Builders of punching, crimping and clamping machines set their stations close together and run them on 6 bar shop air. A plain cylinder narrow enough for the gap pushes too weakly. They need a tandem pneumatic cylinder: two stages in line that drive one rod.

The machine builder bolts it down by either end face, screws a tool into the rod and drives it from one 5/2 valve. Pipes can be reached from one side only. The tool runs on its own guides, so the rod sees no side load and may turn. Dust, chips and oil mist surround it. The controls must sense both ends of the stroke with switches slid in from the cylinder's end.

The maker is a pneumatics firm with machining, grinding, assembly and test shops. Its suppliers cast, forge, mould, extrude, press, sinter, head, weld, plate and print, and sell standard seals and fasteners.

| Item | Target or limit |
|---|---|
| Volume | 1,500 a year |
| Theoretical force at 6 bar | push 1,300 N, pull 600 N, or more |
| Pressure | 10 bar working; no yielding at 15 bar proof |
| Stroke at 6 bar | 40 mm, +1/−0 |
| Blow at stroke end | 0.6 J on top of full thrust |
| Body width | 65 mm square at most |
| Length, rod in | 175 mm at most |
| Mass | 1.25 kg at most |
| Temperature | −20 to +80 °C |
| Mounting | M6 threads on a 42 mm square, both ends, 10 mm usable |
| Tool joint | M6 internal thread, 10 mm usable; 10 mm spanner |
| Air | G1/8 (ISO 228), fitting collars to 14 mm; passages 2.5 mm or wider |
| Switches | T-slot 5.3 mm at the mouth, 6.6 mm inside, 5.5 mm deep; switch needs 3 mT |

## Design

**Force inside 65 mm**

The push fixes the bore. Both pistons push, and the rod passing between the stages takes its area from one of them. The tool joint wants 10 mm spanner flats, so the rod must be thicker than 10 mm; I take 12 mm. Two 32 mm bores then give π/4 × (2 × 32² − 12²) × 0.6 = 897 N, too little. Two 50 mm bores push enough, but in a 65 mm body a 5.5 mm switch slot leaves 2 mm of wall, and a 6.6 mm hole on the 42 mm square comes within 1.4 mm of the bore. Two 40 mm bores give 2,400 mm², so 1,440 N at 6 bar and 2,400 N at 10 bar. In a 58 mm body the slots leave 3.5 mm of wall.

For the return I can feed one stage or both. Both would pull about 1,370 N but need a fourth pipe. The front piston alone pulls π/4 × (40² − 12²) × 0.6 = 686 N, which is enough. So there are three ports: rear and middle for the push, front for the return. The chamber ahead of the rear piston only breathes, through a sintered bronze filter that keeps the dust out.

**Three heads and two short barrels**

One long barrel with a plug in its middle would need a sealed crossing through the wall for the middle port. Instead I clamp two identical barrels between three heads, and every port sits in a head. Each barrel is 55.2 mm long: 40.2 mm between free bumpers, 10 mm piston and two 2.5 mm bumpers. The heads are 14 mm thick, which the fitting collar fills. The body is 3 × 14 + 2 × 55.2 = 152.4 mm long, and the rod stands out 10.5 mm.

The corners must hold the body together and also offer the mounting threads. Long screws would fill those places with their heads, and a second set of four fixings would compete with slots and ports. So a tie rod in each corner runs into a sleeve nut at each end, and the outer part of the nut's thread takes the mounting screw. The 116 mm rods start 18.2 mm below each end face.

Tightened to 5 N·m, with a friction factor of 0.24, each tie pulls 5 / (0.24 × 0.006) = 3.5 kN, 14 kN in all. The worst air load on them is the full 2,400 N, when the body hangs by its front face. A mounting screw pulls the sleeve nut outward against the tie, so it too is limited to 5 N·m.

**One rod through a sealed wall**

The front piston needs a shoulder on both sides, yet nothing on the rod may be thicker than 12 mm where it passes a seal. I therefore split the rod at that piston. A link rod carries the rear piston on one stud, passes the middle head, and its front stud goes through the front piston into the output rod. Both joints are M8, tightened to 10 N·m with thread locker. A ground rod offers no grip, so the link rod has a 4 mm hexagon socket in its rear stud.

Both rods are cold-drawn stainless 303, ground to 11.97 mm. They run in oil-filled bronze bushes in the middle and front heads, 69 mm apart, with 0.03 to 0.06 mm of play. A U-ring seals each passage, and the front one also wipes.

**Pistons that carry magnets and land softly**

Each piston is an aluminium disc with a cup for a ring magnet, closed by a cover. The cover also keeps on the guide ring and shuts in the small O-ring on the stud. The same pair serves both stages.

At each end of the stroke both pistons land, each on its own polyurethane bumper, which stands 1 mm above a boss. I size for 0.7 J. My estimate, still to be tested, is that a pair then gives 0.8 mm at 7.7 kN with 10 bar behind it. Four airways cross each bumper's face. Without them, air would start the landed rear piston on the 550 mm² outside the ring and not on the full 1,257 mm².

**How the pieces are made**

- Barrels: extruded 6063-T6, sawn, faced, bored, honed and anodised. The slots and corner holes come with the profile.
- Heads: milled from 6061-T6 square bar and anodised black. Die casting would need three dies and draft, and spigots, seal grooves and ports would still be machined. I have not costed the two against each other.
- Rods, pistons and covers: turned from bar, the pistons from 7075-T6 and the covers from 6061-T6; the rods are then ground and polished.
- Sleeve nuts, 12,000 a year: cold-headed from 23MnB4 with their sockets, drilled and tapped, then hardened and tempered as class 8.8 screws are.
- Tie rods: cold-drawn C45 bar, threaded at both ends.
- Bumpers, 6,000 a year: injection-moulded.
- Bought: seals, O-rings, guide rings, bushes, magnets, filter and M8 nut.

**Order of assembly**

Bushes and filter are pressed in, and seals, O-rings and bumpers go on the heads. The rear piston is built onto the link rod, which passes through the middle head. The front piston and output rod follow, with a key holding the rear stud. The barrels slide over the pistons, then the end heads go on. Tie rods and nuts are tightened crosswise while the rod is checked for free sliding, because the spigots have 0.07 mm of nominal play. After the leak and stroke test the label goes on.

**Check against the brief**

- Volume: the processes suit 1,500 a year; not costed.
- Push and pull: met, 1,440 and 686 N, before friction.
- 10 bar: met by calculation at room temperature. The barrel sees about 1 × 20 / 3.5 = 6 MPa. The highest steady contact pressure is under the output rod's end on the aluminium piston: clamp of 6.3 kN plus 2.4 kN thrust on 39 mm² is up to 220 MPa.
- 15 bar proof: met by calculation at room temperature, and to be tested. The same joint reaches about 250 MPa, close to the yield of 6061-T6 and above its guaranteed 240 MPa. So the pistons are of 7075-T6, which yields above 400 MPa but costs more. The rod's end is pressed as hard, and annealed 303 may yield near 200 MPa, so the rods are of cold-drawn 303, ordered with a guaranteed yield of 400 MPa. Under steady proof pressure the covers take only the clamp and the rear piston's thrust, 6.3 + 1.9 = 8.2 kN on 39 mm² or 210 MPa. But at 10 bar a blow with the rod out puts half of 7.7 kN, less 1.1 kN of air thrust, on the front cover: 6.3 + 2.7 = 9.0 kN or 230 MPa, too near 240 MPa for an estimate. Unless a closer sum clears 6061-T6, the covers must be of 7075-T6 too.
- Stroke: to be tested. At 6 bar I estimate that the bumpers give 0.2 mm with the rod out and 0.1 mm with it in, so 40.2 mm between free bumpers makes 40.5 mm, the middle of the limit. Ten machined lengths held to 0.05 mm and two bumpers held to 0.1 mm can take off 0.7 mm at worst. Then only the two outer bumpers land, and under the whole thrust they give about 0.6 mm, which leaves 40.1 mm; from 40.0 mm between free bumpers it would be 39.9 mm, too short. Tolerances the other way bring the stroke to about 41.0 mm, the limit itself. That leaves the estimate no room for error, so the barrel and piston lengths need closer tolerances before release.
- Blow: missed at the worst tolerances by estimate, the rest to be tested; the estimate leaves 0.2 mm before the boss if both bumpers land together. At the worst tolerances, seven machined lengths and two bumpers let one land 7 × 0.05 + 2 × 0.1 = 0.55 mm ahead of the other. It then takes most of the blow and strikes its boss: even as straight springs of 7.7 / 0.8 / 2 = 4.8 kN/mm each, the two bumpers have by then taken ½ × 4.8 × (1² + 0.45²) = 2.9 J, against 0.6 + 2.4 × 1 = 3.0 J. So those lengths must be held closer, or the bumpers must stand higher above their bosses, and that case must be tested too.
- Width: met, 58 mm, 58.1 mm over the label.
- Length: met, 162.9 mm with the rod in.
- Mass: met by calculation, about 1.1 kg: barrels 0.46, heads 0.28, ties and nuts 0.18, rods 0.11, the rest 0.08. Steel heads would add about 0.5 kg and break the limit.
- Temperature: missed at −20 °C, the rest to be tested. Over 144 mm, aluminium shrinks 0.07 mm more than steel between 20 and −20 °C. At about 36 kN/mm that takes 2.5 kN off each tie and leaves 4 kN in all against 2.4 kN of thrust; if the cylinder is bolted by its rear face, a 7.7 kN blow could then part the heads for a moment. At +80 °C each tie rises to about 7.2 kN, or 360 MPa in its thread and 205 MPa in the sleeve nut. To hold against the blow, each tie must start with at least 7.7 / 4 + 2.5 = 4.4 kN, and with more because polyurethane stiffens in the cold and makes the blow harder. That gives at least 8.1 kN at +80 °C, or 230 MPa in the sleeve nuts and 400 MPa in the ties' threads. Soft C10C and plain C45 bar don't promise that, so the nuts are of 23MnB4, hardened and tempered to yield above 600 MPa, and the ties of cold-drawn C45, ordered with a guaranteed yield of 500 MPa. The torque still has to be worked out for both temperatures.
- Mounting: met, 12.5 mm of thread at the worst tie position. It starts 3.7 mm below the face, so screws must be chosen for that.
- Tool joint: met, 12 mm of M6 thread and 10 mm flats. A common 10 mm spanner is 5 to 6 mm thick and must fit under a tool seated on the tip, so the flats are 7.8 mm long at full depth. With the rod standing out only 6.5 mm they would be 3.8 mm, enough for a thin spanner only.
- Air: all ports are on one face and the passages are 3 mm, met. A 14 mm collar fits with no room to spare, and a larger one fouls the barrel. Flow through the vent filter is to be tested, also once dust and oil mist have loaded it, and so is the front wiper among chips.
- Switches: the slots match, and the notches in the heads are wider and deeper, so a switch slides in from the end. I estimate 4.3 mT at the weakest slot and 7% less at 80 °C; to be tested.

The model that follows still has its ties at 5 N·m, without the higher torque that the cold demands, its lengths without the closer tolerances that stroke and blow demand, and its covers of 6061-T6, not yet cleared for the blow. These three points bear on limits of the brief, so they hold up the release.

design.py (build123d, millimetres) builds the pieces and their assembly, and ends with product, the parts list, where each made piece names the folder of its shop programs. Its other words: bodies: what moves as one, the first standing still; joins: how the copies of a body hold; joints: a tree, each at 0 in the pose drawn; holds_by: the pair that keeps a setting, or hand, or load; stops: copies that meet at the end of a range; order: each copy with the way it comes from, and how far; show: about six seconds of the product at work; yearly: how many are made in a year; spec: the ratings, loads, sizes and flows of such a product; tolerances: datums, sizes and fits that matter, by piece.

FILE: design.py
from math import pi, radians, tan

from build123d import *


BORE, STROKE, MAX_BAR = 40, 40.2, 10  # the stroke is measured between free bumpers
SIDE, CORNER_R = 58, 7
HEAD_T, BARREL_L = 14, 55.2
EDGE, THREAD_LEAD = 0.3, 0.8  # broken edges, and the chamfer that starts a thread
LEAD_IN, LEAD_ANGLE = 0.8, 20  # where a rod enters its seal
MOUTH_D, MOUTH_L = 40.7, 0.6  # where the piston seal enters the barrel
PLAY, SPIGOT_PLAY, BUSH_PRESS, FILTER_PRESS = 0.03, 0.07, 0.03, 0.07  # clearances and press fits, on the diameter

# Switch grooves, placed along each face from its middle; the port face has only the first
GROOVES_AT, GROOVE_DEPTH = (1.3, -8.2), 5.5
GROOVED_FACES = {0: 1, 90: 2, 180: 2, 270: 2}  # turn from the port face: grooves
SLOT_MOUTH, SLOT_W, SLOT_LIP, SLOT_R = 5.3, 6.6, 1.5, 0.3  # barrel: T-slot for the usual cylinder switch
NOTCH_W, NOTCH_EDGE_R = 7, 0.5  # heads: open, so that a switch slides in from the end
NOTCH_ROOT_R, NOTCH_DEPTH = 1.6, 6.1  # the cutter's round corners are sunk clear of the T-slot's

# Ports, G1/8 to ISO 228
PORT_X, PORT_D, PORT_PITCH, PORT_CORE, PORT_MOUTH = -9.6, 9.728, 0.907, 8.8, 10.2
SPOT_D, SPOT_DEPTH = 14.1, 0.8  # spot face for a fitting's 14 mm collar; it just runs out of both faces
PORT_THREAD, PORT_DEPTH = 10, 18.5
FEED_D, FEED_Y = 3, -13.7  # drilling from a port to its chamber
VENT_Y, VENT_Z, FILTER_D = 12, 4, 5
FILTER_L, VENT_CORE, VENT_CORE_DEPTH, VENT_DEPTH, VENT_X, VENT_RISE = 3, 4.8, 4, 19.5, 11.5, 3.5

# Inner faces of the heads
SPIGOT_BORE, SPIGOT_H, SPIGOT_EDGE = 37, 2.6, 0.2
ORING_D, CORD, GLAND_D, GLAND_W, GLAND_DEPTH = 41, 1.5, 44.2, 2, 1.15
BOSS_D, BOSS_H, BOSS_UNDERCUT = 20, 1.5, 14  # the undercut, in degrees, keeps the bumper on
BUMPER_D, BUMPER_BORE, BUMPER_T, AIRWAYS, AIRWAY_W = 30, 19, 2.5, 4, 2
BUSH_D, BUSH_L, BUSH_SUNK, ROD_HOLE = 16, 8, 0.3, 13.5  # sintered bush to ISO 2795
SEAL_D, SEAL_H, SEAL_GROOVE_W, SEAL_Z, SEAL_LIP = 18, 4, 4.5, 8, 0.2
POCKET_D, POCKET_DEPTH = 16, 9  # room for the piston nut
CENTRING_D, CENTRING_DEPTH = 6, 4

# Corner fixings: M6 on the 42 mm square of the UNITOP standard; nuts and mounting screws take 5 N m at most
PATTERN, TIE_D, TIE_PITCH, TIE_CORE, TIE_L, TIE_THREAD, TIE_HOLE = 42, 6, 1, 5, 116, 10.5, 6.6
NUT_D, NUT_L, NUT_HEAD_D, NUT_HEAD_H, NUT_KEY, NUT_SOCKET = 9, 22.5, 12, 4, 6.1, 3.5
NUT_HOLE, NUT_SEAT_D, NUT_SEAT_DEPTH, BARREL_HOLE = 9.4, 12.5, 4.2, 9.6

# Pistons
PISTON_D, PISTON_BORE, DISC_T = 39.5, 8.3, 6.2
FACE_D, FACE_H = 36.4, 1.3  # both faces of a piston dip into the spigots, so its rim never lands
RING_ROOT_D, RING_Z, RING_GROOVE_W, RING_W, RING_H, RING_LIP = 32, 3.8, 3.2, 3, 4.6, 1
MAGNET_D, MAGNET_BORE, MAGNET_T, CUP_BORE, CUP_D, CUP_H = 33, 25, 2, 33.2, 35, 2.5
HUB_D, HUB_H, COVER_T = 24.8, 2.6, 1.2
WEB_D, WEB_T = 32.5, 1.7  # the cover is thicker where it spans the magnet and lands on the bumper
GUIDE_D, GUIDE_GAP = 39.8, 1.5
STUD_GLAND_D = 10.8
PISTON_NUT_FLATS, PISTON_NUT_H = 13, 6.8

ROD_SIZE, ROD_OUT, ROD_TURN = 12, 10.5, -10
FLATS, FLAT_L, FLAT_R, NECK_D, NECK_L, NECK_EDGE = 10, 8.8, 1, 11.5, 9, 0.5  # the neck takes the flats clear through the seal's lips
TIP_D, TIP_PITCH, TIP_CORE, TIP_THREAD, TIP_DEPTH = 6, 1, 5, 12, 15

# The link rod's M8 studs, each tightened to 10 N m with thread locker against a 4 mm hexagon key in the rear one
STUD_D, STUD_PITCH, STUD_CORE, ROOT_R = 8, 1.25, 6.8, 0.3
SHANK_REAR, STUD_REAR, SHANK_FRONT, STUD_FRONT = 8.5, 18, 13, 22  # the front shank runs on into the output rod, and centres it
PILOT_L, SOCKET_THREAD, SOCKET_DEPTH = 4, 17, 20
KEY, KEY_DEPTH, KEY_CORE, KEY_CORE_DEPTH = 4.05, 4.5, 4.1, 6

LABEL_W, LABEL_L, LABEL_R, LABEL_T, LABEL_X, LABEL_DOWN = 17, 38, 2, 0.1, -12, 2.5

ROD_D, SHANK_D, SPIGOT_D = ROD_SIZE - PLAY, PISTON_BORE - PLAY, BORE - SPIGOT_PLAY
LEAD_RISE = LEAD_IN * tan(radians(LEAD_ANGLE))
NECK_CONE = (ROD_D - NECK_D) / 2 / tan(radians(LEAD_ANGLE))
BOSS_SLOPE = tan(radians(BOSS_UNDERCUT))
BOSS_ROOT_D = BOSS_D - 2 * BOSS_H * BOSS_SLOPE
BUSH_Z = BUSH_SUNK - BOSS_H
STAGE = HEAD_T + BARREL_L
LENGTH = 2 * STAGE + HEAD_T
PISTON_T = DISC_T + HUB_H + COVER_T
REAR_PISTON_Z = HEAD_T + BUMPER_T  # at each end of the stroke both pistons land, each on its own bumper
FRONT_PISTON_Z = 2 * STAGE - BUMPER_T - STROKE
LINK_Z = REAR_PISTON_Z + PISTON_T
LINK_L = FRONT_PISTON_Z - PISTON_T - LINK_Z
ROD_L = LENGTH + ROD_OUT - FRONT_PISTON_Z
PUSH_AREA = pi / 4 * (2 * BORE ** 2 - ROD_SIZE ** 2)  # both pistons push, 1440 N at 6 bar; the front one alone pulls, 686 N
CORNERS = [(x * PATTERN / 2, y * PATTERN / 2) for x, y in ((1, 1), (-1, 1), (-1, -1), (1, -1))]
GROOVES = [Rot(Z=turn) * Pos(at, -SIDE / 2) for turn, count in GROOVED_FACES.items() for at in GROOVES_AT[:count]]
UP = (Align.CENTER, Align.CENTER, Align.MIN)
INWARD = (Align.CENTER, Align.MIN)


def drill_point(d):
    """Height of the cone that a 140 degree drill leaves."""
    return d / 2 * tan(radians(20))


def turned(*profile):
    """A half section of (radius, z) points, revolved about z."""
    with BuildPart() as body:
        with BuildSketch(Plane.XZ):
            Polygon(*profile, align=None)
        revolve(axis=Axis.Z)
    return body.part


def drilling(d, depth):
    """A blind drilled hole, from z = 0 down."""
    return turned((0, 0), (d / 2, 0), (d / 2, -depth), (0, -depth - drill_point(d)))


def tapping(d, thread, core, depth, mouth):
    """A blind tapped hole with its countersink, from z = 0 down."""
    return turned((0, 0), (mouth / 2, 0), (d / 2, (d - mouth) / 2), (d / 2, -thread), (core / 2, -thread),
                  (core / 2, -depth), (0, -depth - drill_point(core)))


def circles(part, d, z):
    """The round edges of one diameter at one height."""
    return part.edges().filter_by(GeomType.CIRCLE).filter_by(
        lambda e: abs(2 * e.radius - d) < 1e-3 and (e.arc_center - Vector(0, 0, z)).length < 1e-3)


def barrel_section():
    with BuildSketch() as section:
        Rectangle(SIDE, SIDE)
        fillet(section.vertices(), CORNER_R)
        smooth = section.vertices()
        with Locations(*GROOVES):
            Rectangle(SLOT_MOUTH, SLOT_LIP, align=INWARD, mode=Mode.SUBTRACT)
            with Locations((0, SLOT_LIP)):
                Rectangle(SLOT_W, GROOVE_DEPTH - SLOT_LIP, align=INWARD, mode=Mode.SUBTRACT)
        fillet([v for v in section.vertices() if min(map(v.distance_to, smooth)) > 1], SLOT_R)
        with Locations(*CORNERS):
            Circle(BARREL_HOLE / 2, mode=Mode.SUBTRACT)
    return section.sketch


def head_section():
    with BuildSketch() as section:
        Rectangle(SIDE, SIDE)
        with Locations(*GROOVES):
            RectangleRounded(NOTCH_W, 2 * NOTCH_DEPTH, NOTCH_ROOT_R, mode=Mode.SUBTRACT)
        rim = section.vertices().filter_by(lambda v: max(abs(v.X), abs(v.Y)) > SIDE / 2 - 0.01).sort_by_distance((0, 0))
        fillet(rim[:-4], NOTCH_EDGE_R)
        fillet(section.vertices().sort_by_distance((0, 0))[-4:], CORNER_R)
    return section.sketch


def make_barrel():
    with BuildPart() as barrel:
        extrude(barrel_section(), BARREL_L)
        r, mouth = BORE / 2, MOUTH_D / 2
        add(turned((0, 0), (mouth, 0), (r, MOUTH_L), (r, BARREL_L - MOUTH_L), (mouth, BARREL_L), (0, BARREL_L)), mode=Mode.SUBTRACT)
    return barrel.part


def head_body(outer, feed):
    """What all heads share. outer: the height of the mounting face, if any; feed: the port opens up (1) or down (-1)."""
    with BuildPart() as head:
        extrude(head_section(), HEAD_T)
        for z, way in ((0, -1), (HEAD_T, 1)):
            face = Plane((0, 0, z), z_dir=(0, 0, way))
            if z == outer:
                chamfer(head.edges().filter_by_position(Axis.Z, z, z), EDGE)
                with Locations(*[Location(face) * Pos(c) for c in CORNERS]):  # seats of the sleeve nuts
                    CounterBoreHole(NUT_HOLE / 2, NUT_SEAT_D / 2, NUT_SEAT_DEPTH)
                continue
            with BuildSketch(face):  # spigot
                Circle(SPIGOT_D / 2)
                Circle(SPIGOT_BORE / 2, mode=Mode.SUBTRACT)
            extrude(amount=SPIGOT_H)
            chamfer(circles(head, SPIGOT_D, z + way * SPIGOT_H), SPIGOT_EDGE)
            with BuildSketch(face):  # O-ring groove
                Circle(GLAND_D / 2)
                Circle(GLAND_D / 2 - GLAND_W, mode=Mode.SUBTRACT)
            extrude(amount=-GLAND_DEPTH, mode=Mode.SUBTRACT)
            with Locations(face):  # boss for the bumper
                Cone(BOSS_ROOT_D / 2, BOSS_D / 2, BOSS_H, align=UP)
        with Locations(Plane.XZ.offset(SIDE / 2) * Pos(PORT_X, HEAD_T / 2)):
            Hole(SPOT_D / 2, SPOT_DEPTH)
            add(Pos(Z=-SPOT_DEPTH) * tapping(PORT_D, PORT_THREAD - SPOT_DEPTH, PORT_CORE, PORT_DEPTH - SPOT_DEPTH, PORT_MOUTH), mode=Mode.SUBTRACT)
        with BuildSketch(Plane.XY.offset(HEAD_T / 2)), Locations((PORT_X, FEED_Y)):
            Circle(FEED_D / 2)
        extrude(amount=feed * HEAD_T, mode=Mode.SUBTRACT)
    return head.part


def rod_passage():
    """Bush seat, rod hole and seal groove of the front and middle heads"""
    seat, hole, groove, low, top = BUSH_D / 2, ROD_HOLE / 2, SEAL_D / 2, -BOSS_H, HEAD_T + BOSS_H
    return turned((0, low), (seat + EDGE, low), (seat, low + EDGE), (seat, BUSH_Z + BUSH_L), (hole, BUSH_Z + BUSH_L), (hole, SEAL_Z),
                  (groove, SEAL_Z), (groove, SEAL_Z + SEAL_GROOVE_W), (hole, SEAL_Z + SEAL_GROOVE_W), (hole, top), (0, top))


def make_rear_head():
    with BuildPart() as head:
        add(head_body(outer=0, feed=1))
        with Locations((0, 0, HEAD_T + BOSS_H)):
            Hole(POCKET_D / 2, POCKET_DEPTH)
        Hole(CENTRING_D / 2, CENTRING_DEPTH)
    return head.part


def make_front_head():
    with BuildPart() as head:
        add(head_body(outer=HEAD_T, feed=-1))
        add(rod_passage(), mode=Mode.SUBTRACT)
        chamfer(circles(head, ROD_HOLE, HEAD_T), EDGE)
    return head.part


def make_middle_head():
    with BuildPart() as head:
        add(head_body(outer=None, feed=1))
        add(rod_passage(), mode=Mode.SUBTRACT)
        chamfer(circles(head, ROD_HOLE, HEAD_T + BOSS_H), EDGE)
        with Locations(*CORNERS):
            Hole(TIE_HOLE / 2)
        with Locations(Plane.YZ.offset(SIDE / 2) * Pos(VENT_Y, VENT_Z)):  # vent of the rear stage
            Hole(FILTER_D / 2, FILTER_L)
            add(drilling(VENT_CORE, VENT_CORE_DEPTH), mode=Mode.SUBTRACT)
            add(drilling(FEED_D, VENT_DEPTH), mode=Mode.SUBTRACT)
        with Locations(Pos(VENT_X, VENT_Y) * Rot(X=180)):
            add(drilling(FEED_D, VENT_RISE), mode=Mode.SUBTRACT)
    return head.part


def make_output_rod():
    r, neck = ROD_D / 2, NECK_D / 2
    with BuildPart() as rod:
        add(turned((0, 0), (r, 0), (r, ROD_L - NECK_L - NECK_CONE), (neck, ROD_L - NECK_L), (neck, ROD_L), (0, ROD_L)))
        chamfer(circles(rod, ROD_D, 0), EDGE)
        chamfer(circles(rod, NECK_D, ROD_L), NECK_EDGE)
        with BuildSketch(Plane.YZ), Locations((0, ROD_L)), GridLocations(FLATS + ROD_SIZE, 0, 2, 1):  # spanner flats
            RectangleRounded(ROD_SIZE, 2 * FLAT_L, FLAT_R)
        extrude(amount=ROD_SIZE, both=True, mode=Mode.SUBTRACT)
        with Locations((0, 0, ROD_L)):
            add(tapping(TIP_D, TIP_THREAD, TIP_CORE, TIP_DEPTH, TIP_D + 2 * EDGE), mode=Mode.SUBTRACT)
        with Locations(Rot(X=180)):  # pilot bore and thread for the link rod
            CounterSinkHole(PISTON_BORE / 2, PISTON_BORE / 2 + EDGE, PILOT_L, 90)
            add(tapping(STUD_D, SOCKET_THREAD, STUD_CORE, SOCKET_DEPTH, STUD_D + EDGE), mode=Mode.SUBTRACT)
    return rod.part


def make_link_rod():
    r, rear_end = ROD_D / 2, Plane((0, 0, -STUD_REAR), x_dir=(1, 0, 0), z_dir=(0, 0, -1))
    with BuildPart() as rod:
        add(turned((0, 0), (r - LEAD_RISE, 0), (r, LEAD_IN), (r, LINK_L - LEAD_IN), (r - LEAD_RISE, LINK_L), (0, LINK_L)))
        for shoulder, shank, length in ((Rot(X=180), SHANK_REAR, STUD_REAR), (Pos(Z=LINK_L), SHANK_FRONT, STUD_FRONT)):
            with Locations(shoulder):
                Cylinder(SHANK_D / 2, shank, align=UP)
                Cylinder(STUD_D / 2, length, align=UP)
        chamfer(circles(rod, STUD_D, -STUD_REAR) + circles(rod, STUD_D, LINK_L + STUD_FRONT), THREAD_LEAD)
        fillet(circles(rod, SHANK_D, 0) + circles(rod, SHANK_D, LINK_L), ROOT_R)
        with Locations(rear_end):
            add(drilling(KEY_CORE, KEY_CORE_DEPTH), mode=Mode.SUBTRACT)
        with BuildSketch(rear_end):
            RegularPolygon(KEY / 2, 6, major_radius=False)
        extrude(amount=-KEY_DEPTH, mode=Mode.SUBTRACT)
    return rod.part


def make_piston():
    with BuildPart() as piston:
        Cylinder(FACE_D / 2, FACE_H, align=UP)
        with Locations((0, 0, FACE_H)):
            Cylinder(PISTON_D / 2, DISC_T - FACE_H, align=UP)
        with Locations((0, 0, DISC_T)):
            add(ring(CUP_D, CUP_BORE, CUP_H))  # the magnet lies in this cup, the guide ring round it
            CounterBoreHole(PISTON_BORE / 2, STUD_GLAND_D / 2, GLAND_W)  # open recess: it slides over the O-ring, which is on the shank by then
        chamfer(circles(piston, FACE_D, 0) + circles(piston, PISTON_BORE, 0) + circles(piston, STUD_GLAND_D, DISC_T), EDGE)
        with BuildSketch(Plane.XZ), Locations((BORE / 2, RING_Z)):  # groove of the piston seal
            Rectangle(BORE - RING_ROOT_D, RING_GROOVE_W)
        revolve(axis=Axis.Z, mode=Mode.SUBTRACT)
    return piston.part


def make_magnet_cover():
    with BuildPart() as cover:
        Cylinder(FACE_D / 2, COVER_T, align=UP)
        Cylinder(WEB_D / 2, WEB_T, align=UP)
        Cylinder(HUB_D / 2, COVER_T + HUB_H, align=UP)
        Hole(PISTON_BORE / 2)
        chamfer(circles(cover, FACE_D, 0) + circles(cover, PISTON_BORE, 0) + circles(cover, HUB_D, COVER_T + HUB_H), EDGE)
    return cover.part


def make_tie_rod():  # its short threads leave each nut a diameter of grip, however far it is screwed into the other
    with BuildPart() as rod:
        Cylinder(TIE_D / 2, TIE_L, align=UP)
        chamfer(rod.edges().filter_by(GeomType.CIRCLE), THREAD_LEAD)
    return rod.part


def make_sleeve_nut():  # the tie rod takes one end of its thread, the user's mounting screw the other
    with BuildPart() as nut:
        Cylinder(NUT_HEAD_D / 2, NUT_HEAD_H, align=UP)
        with Locations((0, 0, -NUT_L)):
            Cylinder(NUT_D / 2, NUT_L, align=UP)
        chamfer(circles(nut, NUT_HEAD_D, NUT_HEAD_H) + circles(nut, NUT_D, -NUT_L), EDGE)
        fillet(circles(nut, NUT_D, 0), ROOT_R)
        with BuildSketch(Plane.XY.offset(NUT_HEAD_H)):  # socket for a 6 mm hexagon key
            RegularPolygon(NUT_KEY / 2, 6, major_radius=False)
        extrude(amount=-NUT_SOCKET, mode=Mode.SUBTRACT)
        Hole(TIE_D / 2)
    return nut.part


def ring(d, bore, height):
    with BuildPart() as body:
        Cylinder(d / 2, height, align=UP)
        Hole(bore / 2)
    return body.part


def make_bumper():  # polyurethane of 90 Shore A, drawn free; its tapered bore snaps over the boss
    with BuildPart() as bumper:
        add(turned((BUMPER_BORE / 2, 0), (BUMPER_D / 2, 0), (BUMPER_D / 2, BUMPER_T), (BUMPER_BORE / 2 + BUMPER_T * BOSS_SLOPE, BUMPER_T)))
        with BuildSketch(Plane.XY.offset(BOSS_H)), PolarLocations(BUMPER_D / 2, AIRWAYS):  # airways to the middle of a landed piston
            Rectangle(BUMPER_D / 2, AIRWAY_W)
        extrude(amount=BUMPER_T, mode=Mode.SUBTRACT)
    return bumper.part


def make_label():
    with BuildPart() as label:
        with BuildSketch():
            RectangleRounded(LABEL_W, LABEL_L, LABEL_R)
        extrude(amount=LABEL_T)
    return label.part


def make_rod_bush():  # its E7 bore is drawn as fitted: pressed in on a sizing mandrel, it closes to H7
    with BuildPart() as bush:
        add(ring(BUSH_D + BUSH_PRESS, ROD_SIZE, BUSH_L))
        chamfer(bush.edges().filter_by(GeomType.CIRCLE), EDGE)
    return bush.part


def make_rod_seal(wiper=False):  # U-ring with its lips at z = 0, drawn free
    a, b = ROD_SIZE / 2, SEAL_D / 2
    lips = [(a - SEAL_LIP, 0.5), (a + 0.6, 0), (a + 1.2, 2), (b - 1.2, 2), (b - 0.6, 0), (b + SEAL_LIP, 0.5), (b, 2), (b, SEAL_H)]
    scraper = [(a + 0.6, SEAL_H), (a + 0.4, SEAL_H + 1.4), (a - SEAL_LIP / 2, SEAL_H + 1.4)] if wiper else []
    return turned(*lips, *scraper, (a + 0.1, SEAL_H), (a + 0.1, 2))


def make_piston_seal():  # double-acting, drawn free
    middle = (RING_ROOT_D + BORE) / 4
    half = [(-RING_H, RING_LIP), (-RING_LIP, RING_W), (RING_LIP, RING_W), (RING_H, RING_LIP)]
    return turned(*[(middle + side * r / 2, side * z / 2) for side in (1, -1) for r, z in half])


def make_guide_ring():
    with BuildPart() as guide:
        add(ring(GUIDE_D, CUP_D, CUP_H))
        Box(BORE, GUIDE_GAP, CUP_H, align=(Align.MIN, Align.CENTER, Align.MIN), mode=Mode.SUBTRACT)
    return guide.part


def make_magnet():
    return ring(MAGNET_D, MAGNET_BORE, MAGNET_T)


def make_o_ring(bore):
    with BuildPart() as o_ring:
        Torus((bore + CORD) / 2, CORD / 2)
    return o_ring.part


def make_piston_nut():  # ISO 4032 M8
    with BuildPart() as nut:
        with BuildSketch():
            RegularPolygon(PISTON_NUT_FLATS / 2, 6, major_radius=False)
            Circle(STUD_D / 2, mode=Mode.SUBTRACT)
        extrude(amount=PISTON_NUT_H)
    return nut.part


def make_vent_filter():  # porous, drawn solid
    with BuildPart() as plug:
        Cylinder((FILTER_D + FILTER_PRESS) / 2, FILTER_L, align=UP)
        chamfer(plug.edges().sort_by(Axis.Z)[0], EDGE)
    return plug.part

if __name__ == "__main__":
    flip = Rot(X=180)
    inner_faces = [Pos(Z=HEAD_T), Pos(Z=STAGE) * flip, Pos(Z=STAGE + HEAD_T), Pos(Z=2 * STAGE) * flip]
    pistons = [Pos(Z=REAR_PISTON_Z), Pos(Z=FRONT_PISTON_Z) * flip]
    nut_seats = [Pos(Z=NUT_SEAT_DEPTH) * flip, Pos(Z=LENGTH - NUT_SEAT_DEPTH)]
    barrel, sleeve_nut = make_barrel(), make_sleeve_nut()
    assembly = Compound(children=[
        make_rear_head(),  # Rear head-1
        Pos(Z=STAGE) * make_middle_head(),  # Middle head-1
        Pos(Z=2 * STAGE) * make_front_head(),  # Front head-1
        *[Pos(Z=z + HEAD_T) * barrel for z in (0, STAGE)],  # Barrel
        *[Pos(x, y, (LENGTH - TIE_L) / 2) * make_tie_rod() for x, y in CORNERS],  # Tie rod
        *[Pos(c) * seat * sleeve_nut for seat in nut_seats for c in CORNERS],  # Sleeve nut
        *[face * Pos(Z=-GLAND_DEPTH / 2) * make_o_ring(ORING_D) for face in inner_faces],  # Head O-ring
        *[face * make_bumper() for face in inner_faces],  # Bumper
        *[Pos(Z=z + BUSH_Z) * make_rod_bush() for z in (STAGE, 2 * STAGE)],  # Rod bush
        Pos(Z=STAGE + SEAL_Z + SEAL_H) * flip * make_rod_seal(),  # Rod seal-1
        Pos(Z=2 * STAGE + SEAL_Z + SEAL_GROOVE_W - SEAL_H) * make_rod_seal(wiper=True),  # Wiper seal-1
        Pos(SIDE / 2 - FILTER_L, VENT_Y, STAGE + VENT_Z) * Rot(Y=90) * make_vent_filter(),  # Vent filter-1
        Pos(LABEL_X, -SIDE / 2, 2 * STAGE - LABEL_DOWN - LABEL_L / 2) * Rot(X=90) * make_label(),  # Label-1
        Pos(Z=FRONT_PISTON_Z) * Rot(Z=ROD_TURN) * make_output_rod(),  # Output rod-1
        Pos(Z=LINK_Z) * make_link_rod(),  # Link rod-1
        *[place * make_piston() for place in pistons],  # Piston
        *[place * Pos(Z=PISTON_T) * flip * make_magnet_cover() for place in pistons],  # Magnet cover
        *[place * Pos(Z=DISC_T) * make_magnet() for place in pistons],  # Magnet
        *[place * Pos(Z=DISC_T) * make_guide_ring() for place in pistons],  # Guide ring
        *[place * Pos(Z=RING_Z) * make_piston_seal() for place in pistons],  # Piston seal
        *[place * Pos(Z=DISC_T - GLAND_W / 2) * make_o_ring(STUD_D) for place in pistons],  # Stud O-ring
        Pos(Z=REAR_PISTON_Z) * flip * make_piston_nut(),  # Piston nut, thread lock-1
    ])


def copies(name, *numbers):
    return [f"{name}-{n}" for n in numbers]

def put(names, way, travel=30):
    return {"put": names, "from": way, "travel": travel}


def fit(d, z, size, **more):
    """A toleranced diameter about the axis."""
    return {"at": [0, 0, z], "d": d, "size": size, **more}


def level(r, z, place=0.05, **more):
    """A toleranced flat face, square to the axis."""
    return {"at": [r, 0, z], "place": place, **more}


def drawing(datums, *features):
    return {"general": "ISO 2768-mK", "datums": [[r, 0, z] for r, z in datums], "features": list(features)}


def head_drawing(faces, *features):
    """faces: (z, way) of each face that meets a barrel; the first and its spigot are the datums."""
    for z, way in faces:
        features += (fit(SPIGOT_D, z + way * SPIGOT_H / 2, "h7", position=0.03), level(SPIGOT_D / 2 - 1, z + way * SPIGOT_H),
                     level(GLAND_D / 2 - 1, z - way * GLAND_DEPTH, ra=0.8), level(BUMPER_D / 2 - 1, z), level(BOSS_D / 2 - 1, z + way * BOSS_H))
    z, way = faces[0]
    return drawing([(GLAND_D / 2 + 0.4, z), (SPIGOT_D / 2, z + way * SPIGOT_H / 2)], *features)


def thread(male, d, pitch, z0, z1):
    return {"male": male, "d": d, "pitch": pitch, "from": [0, 0, z0], "to": [0, 0, z1]}


ABOVE, BELOW = [0, 0, 1], [0, 0, -1]
PISTON_PARTS = ["Piston", "Stud O-ring", "Piston seal", "Magnet", "Guide ring", "Magnet cover"]
PISTON_NUT = "Piston nut, thread lock"
BLACK = {"material": "aluminium 6061-T6", "finish": "black anodised"}
NBR = {"material": "rubber NBR", "finish": "black rubber"}
PORT_Y = -SIDE / 2 + 3
ROD_SEATS = [fit(BUSH_D, BUSH_Z + BUSH_L / 2, "H7", position=0.02), fit(SEAL_D, SEAL_Z + SEAL_GROOVE_W / 2, "H9", position=0.05, ra=0.8)]

product = {
    "name": "Compact tandem air cylinder 40 x 40",
    "yearly": 1500,
    "pieces": {
        "Rear head": {"folder": "rear_head", **BLACK},
        "Middle head": {"folder": "middle_head", **BLACK},
        "Front head": {"folder": "front_head", **BLACK},
        "Barrel": {"folder": "barrel", "material": "aluminium 6063-T6", "finish": "aluminium"},
        "Tie rod": {"folder": "tie_rod", "material": "cold-drawn steel C45", "finish": "zinc steel",
                    "threads": [thread(True, TIE_D, TIE_PITCH, 0, TIE_THREAD), thread(True, TIE_D, TIE_PITCH, TIE_L - TIE_THREAD, TIE_L)]},
        "Sleeve nut": {"folder": "sleeve_nut", "material": "cold-heading steel 23MnB4, hardened and tempered", "finish": "zinc steel",
                       "threads": [thread(False, TIE_D, TIE_PITCH, -NUT_L, NUT_HEAD_H - NUT_SOCKET)]},
        "Output rod": {"folder": "output_rod", "material": "cold-drawn stainless steel 303", "finish": "stainless steel",
                       "threads": [thread(False, STUD_D, STUD_PITCH, PILOT_L, SOCKET_THREAD), thread(False, TIP_D, TIP_PITCH, ROD_L - TIP_THREAD, ROD_L)]},
        "Link rod": {"folder": "link_rod", "material": "cold-drawn stainless steel 303", "finish": "stainless steel",
                     "threads": [thread(True, STUD_D, STUD_PITCH, -STUD_REAR, -SHANK_REAR),
                                 thread(True, STUD_D, STUD_PITCH, LINK_L + SHANK_FRONT, LINK_L + STUD_FRONT)]},
        "Piston": {"folder": "piston", "material": "aluminium 7075-T6", "finish": "aluminium"},
        "Magnet cover": {"folder": "magnet_cover", "material": "aluminium 6061-T6", "finish": "aluminium"},
        "Bumper": {"folder": "bumper", "material": "TPU", "finish": "#d9c9a0 plastic"},
        "Label": {"folder": "label", "material": "PET", "finish": "#e0ae22 plastic"},
        "Head O-ring": {"bought": f"ORING {ORING_D}x{CORD}", **NBR},
        "Stud O-ring": {"bought": f"ORING {STUD_D}x{CORD}", **NBR},
        "Piston seal": {"bought": "double-acting pneumatic piston seal 40 x 32 x 3, NBR", **NBR},
        "Rod seal": {"bought": "pneumatic U-ring rod seal 12 x 18 x 4, NBR", **NBR},
        "Wiper seal": {"bought": "pneumatic rod seal with wiper lip 12 x 18 x 4, NBR", **NBR},
        "Guide ring": {"bought": "split piston guide ring 40 x 35 x 2.5", "material": "acetal (POM)", "finish": "white plastic"},
        "Rod bush": {"bought": "oil-filled sintered bronze bush ISO 2795 12 E7 x 16 r7 x 8", "material": "sintered bronze", "finish": "bronze"},
        "Magnet": {"bought": "bonded NdFeB ring magnet 33 x 25 x 2, Br 0.65 T, magnetised axially", "material": "bonded NdFeB",
                   "finish": "dark grey plastic", "grams": 4.4},
        "Vent filter": {"bought": "porous sintered bronze filter plug 5 x 3", "material": "sintered bronze", "finish": "bronze"},
        PISTON_NUT: {"bought": "ISO4032 M8"},
    },
    "bodies": {"housing": [],
               "rod": ["Output rod-1", "Link rod-1", f"{PISTON_NUT}-1", *[c for name in PISTON_PARTS for c in copies(name, 1, 2)]]},
    "joins": [["Rod bush-1", "Middle head-1", "press"], ["Rod bush-2", "Front head-1", "press"], ["Vent filter-1", "Middle head-1", "press"],
              *[[f"Bumper-{n + 1}", f"{name} head-1", "snap"] for n, name in enumerate(("Rear", "Middle", "Middle", "Front"))],
              ["Label-1", "Barrel-2", "glue"],
              # rods and nuts are screwed, and the glue is thread locker
              ["Link rod-1", "Output rod-1", "glue"], ["Link rod-1", f"{PISTON_NUT}-1", "glue"],
              *[[f"Tie rod-{n % 4 + 1}", f"Sleeve nut-{n + 1}", "glue"] for n in range(8)]],
    "joints": [{"name": "stroke", "type": "turn-slide", "on": "housing", "moves": "rod", "at": [0, 0, LENGTH], "axis": ABOVE,
                "range": {"slide": [0, STROKE]}, "holds_by": "load"}],  # only the air holds it out, and it turns all round
    # the bumpers give 0.35 at 10 bar, and 0.8 of their 1 mm with a blow of 0.7 J on top
    "stops": [{"joint": "stroke.slide", "at": at, "between": [piece, f"Bumper-{n}"]}
              for at, piece, n in ((0, "Piston-1", 1), (0, "Magnet cover-2", 3), (STROKE, "Magnet cover-1", 2), (STROKE, "Piston-2", 4))],
    # seals are folded or stretched into their grooves, and pass the studs' threads on a fitting sleeve
    "order": [
        *[{"group": f"piston {n}", "steps": [{"put": [f"Piston-{n}"]}, put([f"Piston seal-{n}"], way), put([f"Guide ring-{n}"], way)]}
          for n, way in ((1, ABOVE), (2, BELOW))],
        {"group": "rear stage", "steps": [{"put": ["Link rod-1"]}, put(["Magnet cover-1"], BELOW), put(["Magnet-1", "Stud O-ring-1"], BELOW),
                                          put(["@piston 1"], BELOW), put([f"{PISTON_NUT}-1"], BELOW)]},
        {"group": "rear end", "steps": [{"put": ["Rear head-1"]}, put(["Head O-ring-1", "Bumper-1"], ABOVE)]},
        {"group": "front end", "steps": [{"put": ["Front head-1"]}, put(["Wiper seal-1"], ABOVE),
                                         put(["Rod bush-2", "Head O-ring-4", "Bumper-4"], BELOW)]},
        {"put": ["Middle head-1"]},
        put(["Rod bush-1", "Head O-ring-2", "Bumper-2"], BELOW),
        put(["Rod seal-1", "Head O-ring-3", "Bumper-3"], ABOVE),
        put(["Vent filter-1"], [1, 0, 0]),
        put(["@rear stage"], BELOW, BARREL_L),
        put(["Magnet cover-2"], ABOVE),
        put(["Magnet-2", "Stud O-ring-2"], ABOVE),
        put(["@piston 2"], ABOVE),
        put(["Output rod-1"], ABOVE),  # tightened by its flats, with the key in the link rod's rear end
        put(["Barrel-1"], BELOW, STAGE),
        put(["Barrel-2"], ABOVE, 2 * BARREL_L),
        put(["@rear end"], BELOW),
        put(["@front end"], ABOVE),
        put(copies("Sleeve nut", 1, 2, 3, 4), BELOW),
        put(copies("Tie rod", 1, 2, 3, 4), ABOVE, LENGTH),
        put(copies("Sleeve nut", 5, 6, 7, 8), ABOVE),
        put(["Label-1"], [0, -1, 0]),
    ],
    "show": [{"move": {"stroke.slide": to}, "seconds": 1.5} for to in (STROKE, 0, STROKE, 0)],
    "tolerances": {
        "Rear head": head_drawing([(HEAD_T, 1)]),
        "Middle head": head_drawing([(0, -1), (HEAD_T, 1)], *ROD_SEATS, level(GLAND_D / 2 + 0.4, HEAD_T), {"at": [SIDE / 2 - FILTER_L / 2, VENT_Y, VENT_Z], "d": FILTER_D, "size": "H7"}),
        "Front head": head_drawing([(0, -1)], *ROD_SEATS),
        "Barrel": drawing([(BORE / 2 + 2, 0), (BORE / 2, BARREL_L / 2)], fit(BORE, BARREL_L / 2, "H8", ra=0.4), level(BORE / 2 + 2, BARREL_L, ra=0.8)),
        "Output rod": drawing([(ROD_D / 2 - 1, 0), (ROD_D / 2, ROD_L / 2)], fit(ROD_D, ROD_L / 2, "h6", ra=0.2), fit(PISTON_BORE, PILOT_L / 2, "H7", position=0.05)),
        "Link rod": drawing([(ROD_D / 2 - 1, 0), (ROD_D / 2, LINK_L / 2)], fit(ROD_D, LINK_L / 2, "h6", ra=0.2), level(ROD_D / 2 - 1, LINK_L),
                            *[fit(SHANK_D, z, "h7", position=0.06, ra=0.8) for z in (-SHANK_REAR / 2, LINK_L + SHANK_FRONT / 2)]),
        "Piston": drawing([(HUB_D / 2 - 1, DISC_T), (PISTON_BORE / 2, RING_Z)], fit(PISTON_BORE, RING_Z, "H7"), level(HUB_D / 2, 0),
                          fit(RING_ROOT_D, RING_Z, "h9", position=0.05, ra=0.8), fit(STUD_GLAND_D, DISC_T - GLAND_W / 2, "H9", ra=0.8),
                          fit(CUP_D, DISC_T + CUP_H / 2, "h8", position=0.03), fit(CUP_BORE, DISC_T + CUP_H / 2, "H10")),
        "Magnet cover": drawing([(HUB_D / 2 - 1, COVER_T + HUB_H), (PISTON_BORE / 2, COVER_T)], fit(PISTON_BORE, COVER_T, "H8"),
                                fit(HUB_D, COVER_T + HUB_H / 2, "h10"), level(FACE_D / 2 - 1, COVER_T), level(WEB_D / 2 - 1, WEB_T), level(HUB_D / 2, 0)),
    },
    "spec": {
        "size": [SIDE, SIDE, LENGTH + ROD_OUT],
        "celsius": [-20, 80],
        "mates": [[f"{name} head-1", "G1/8"] for name in ("Rear", "Middle", "Front")]
                 + [["Output rod-1", "M6"], ["Sleeve nut-1", "M6"], ["Rear head-1", f"holes {PATTERN}"], ["Front head-1", f"holes {PATTERN}"]],
        "loads": [{"in": name, "bar": MAX_BAR} for name in copies("Barrel", 1, 2)] + [{"joint": "stroke.slide", "newtons": round(PUSH_AREA * MAX_BAR / 10)}],
        "flows": [{"of": "air", "bar": MAX_BAR, "bore": 2.5, "in": [PORT_X, PORT_Y, z + HEAD_T / 2], "out": [PORT_X, FEED_Y, z + chamber]}
                  for z, chamber in ((0, HEAD_T + BOSS_H), (STAGE, HEAD_T + BOSS_H), (2 * STAGE, -STROKE / 2))]
                 # the vent breathes on through the filter's pores, and is under pressure only while the rod moves
                 + [{"of": "air", "bar": MAX_BAR, "bore": 2.5, "in": [VENT_X, VENT_Y, STAGE - STROKE / 2],
                     "out": [SIDE / 2 - VENT_CORE_DEPTH, VENT_Y, STAGE + VENT_Z]}],
    },
}
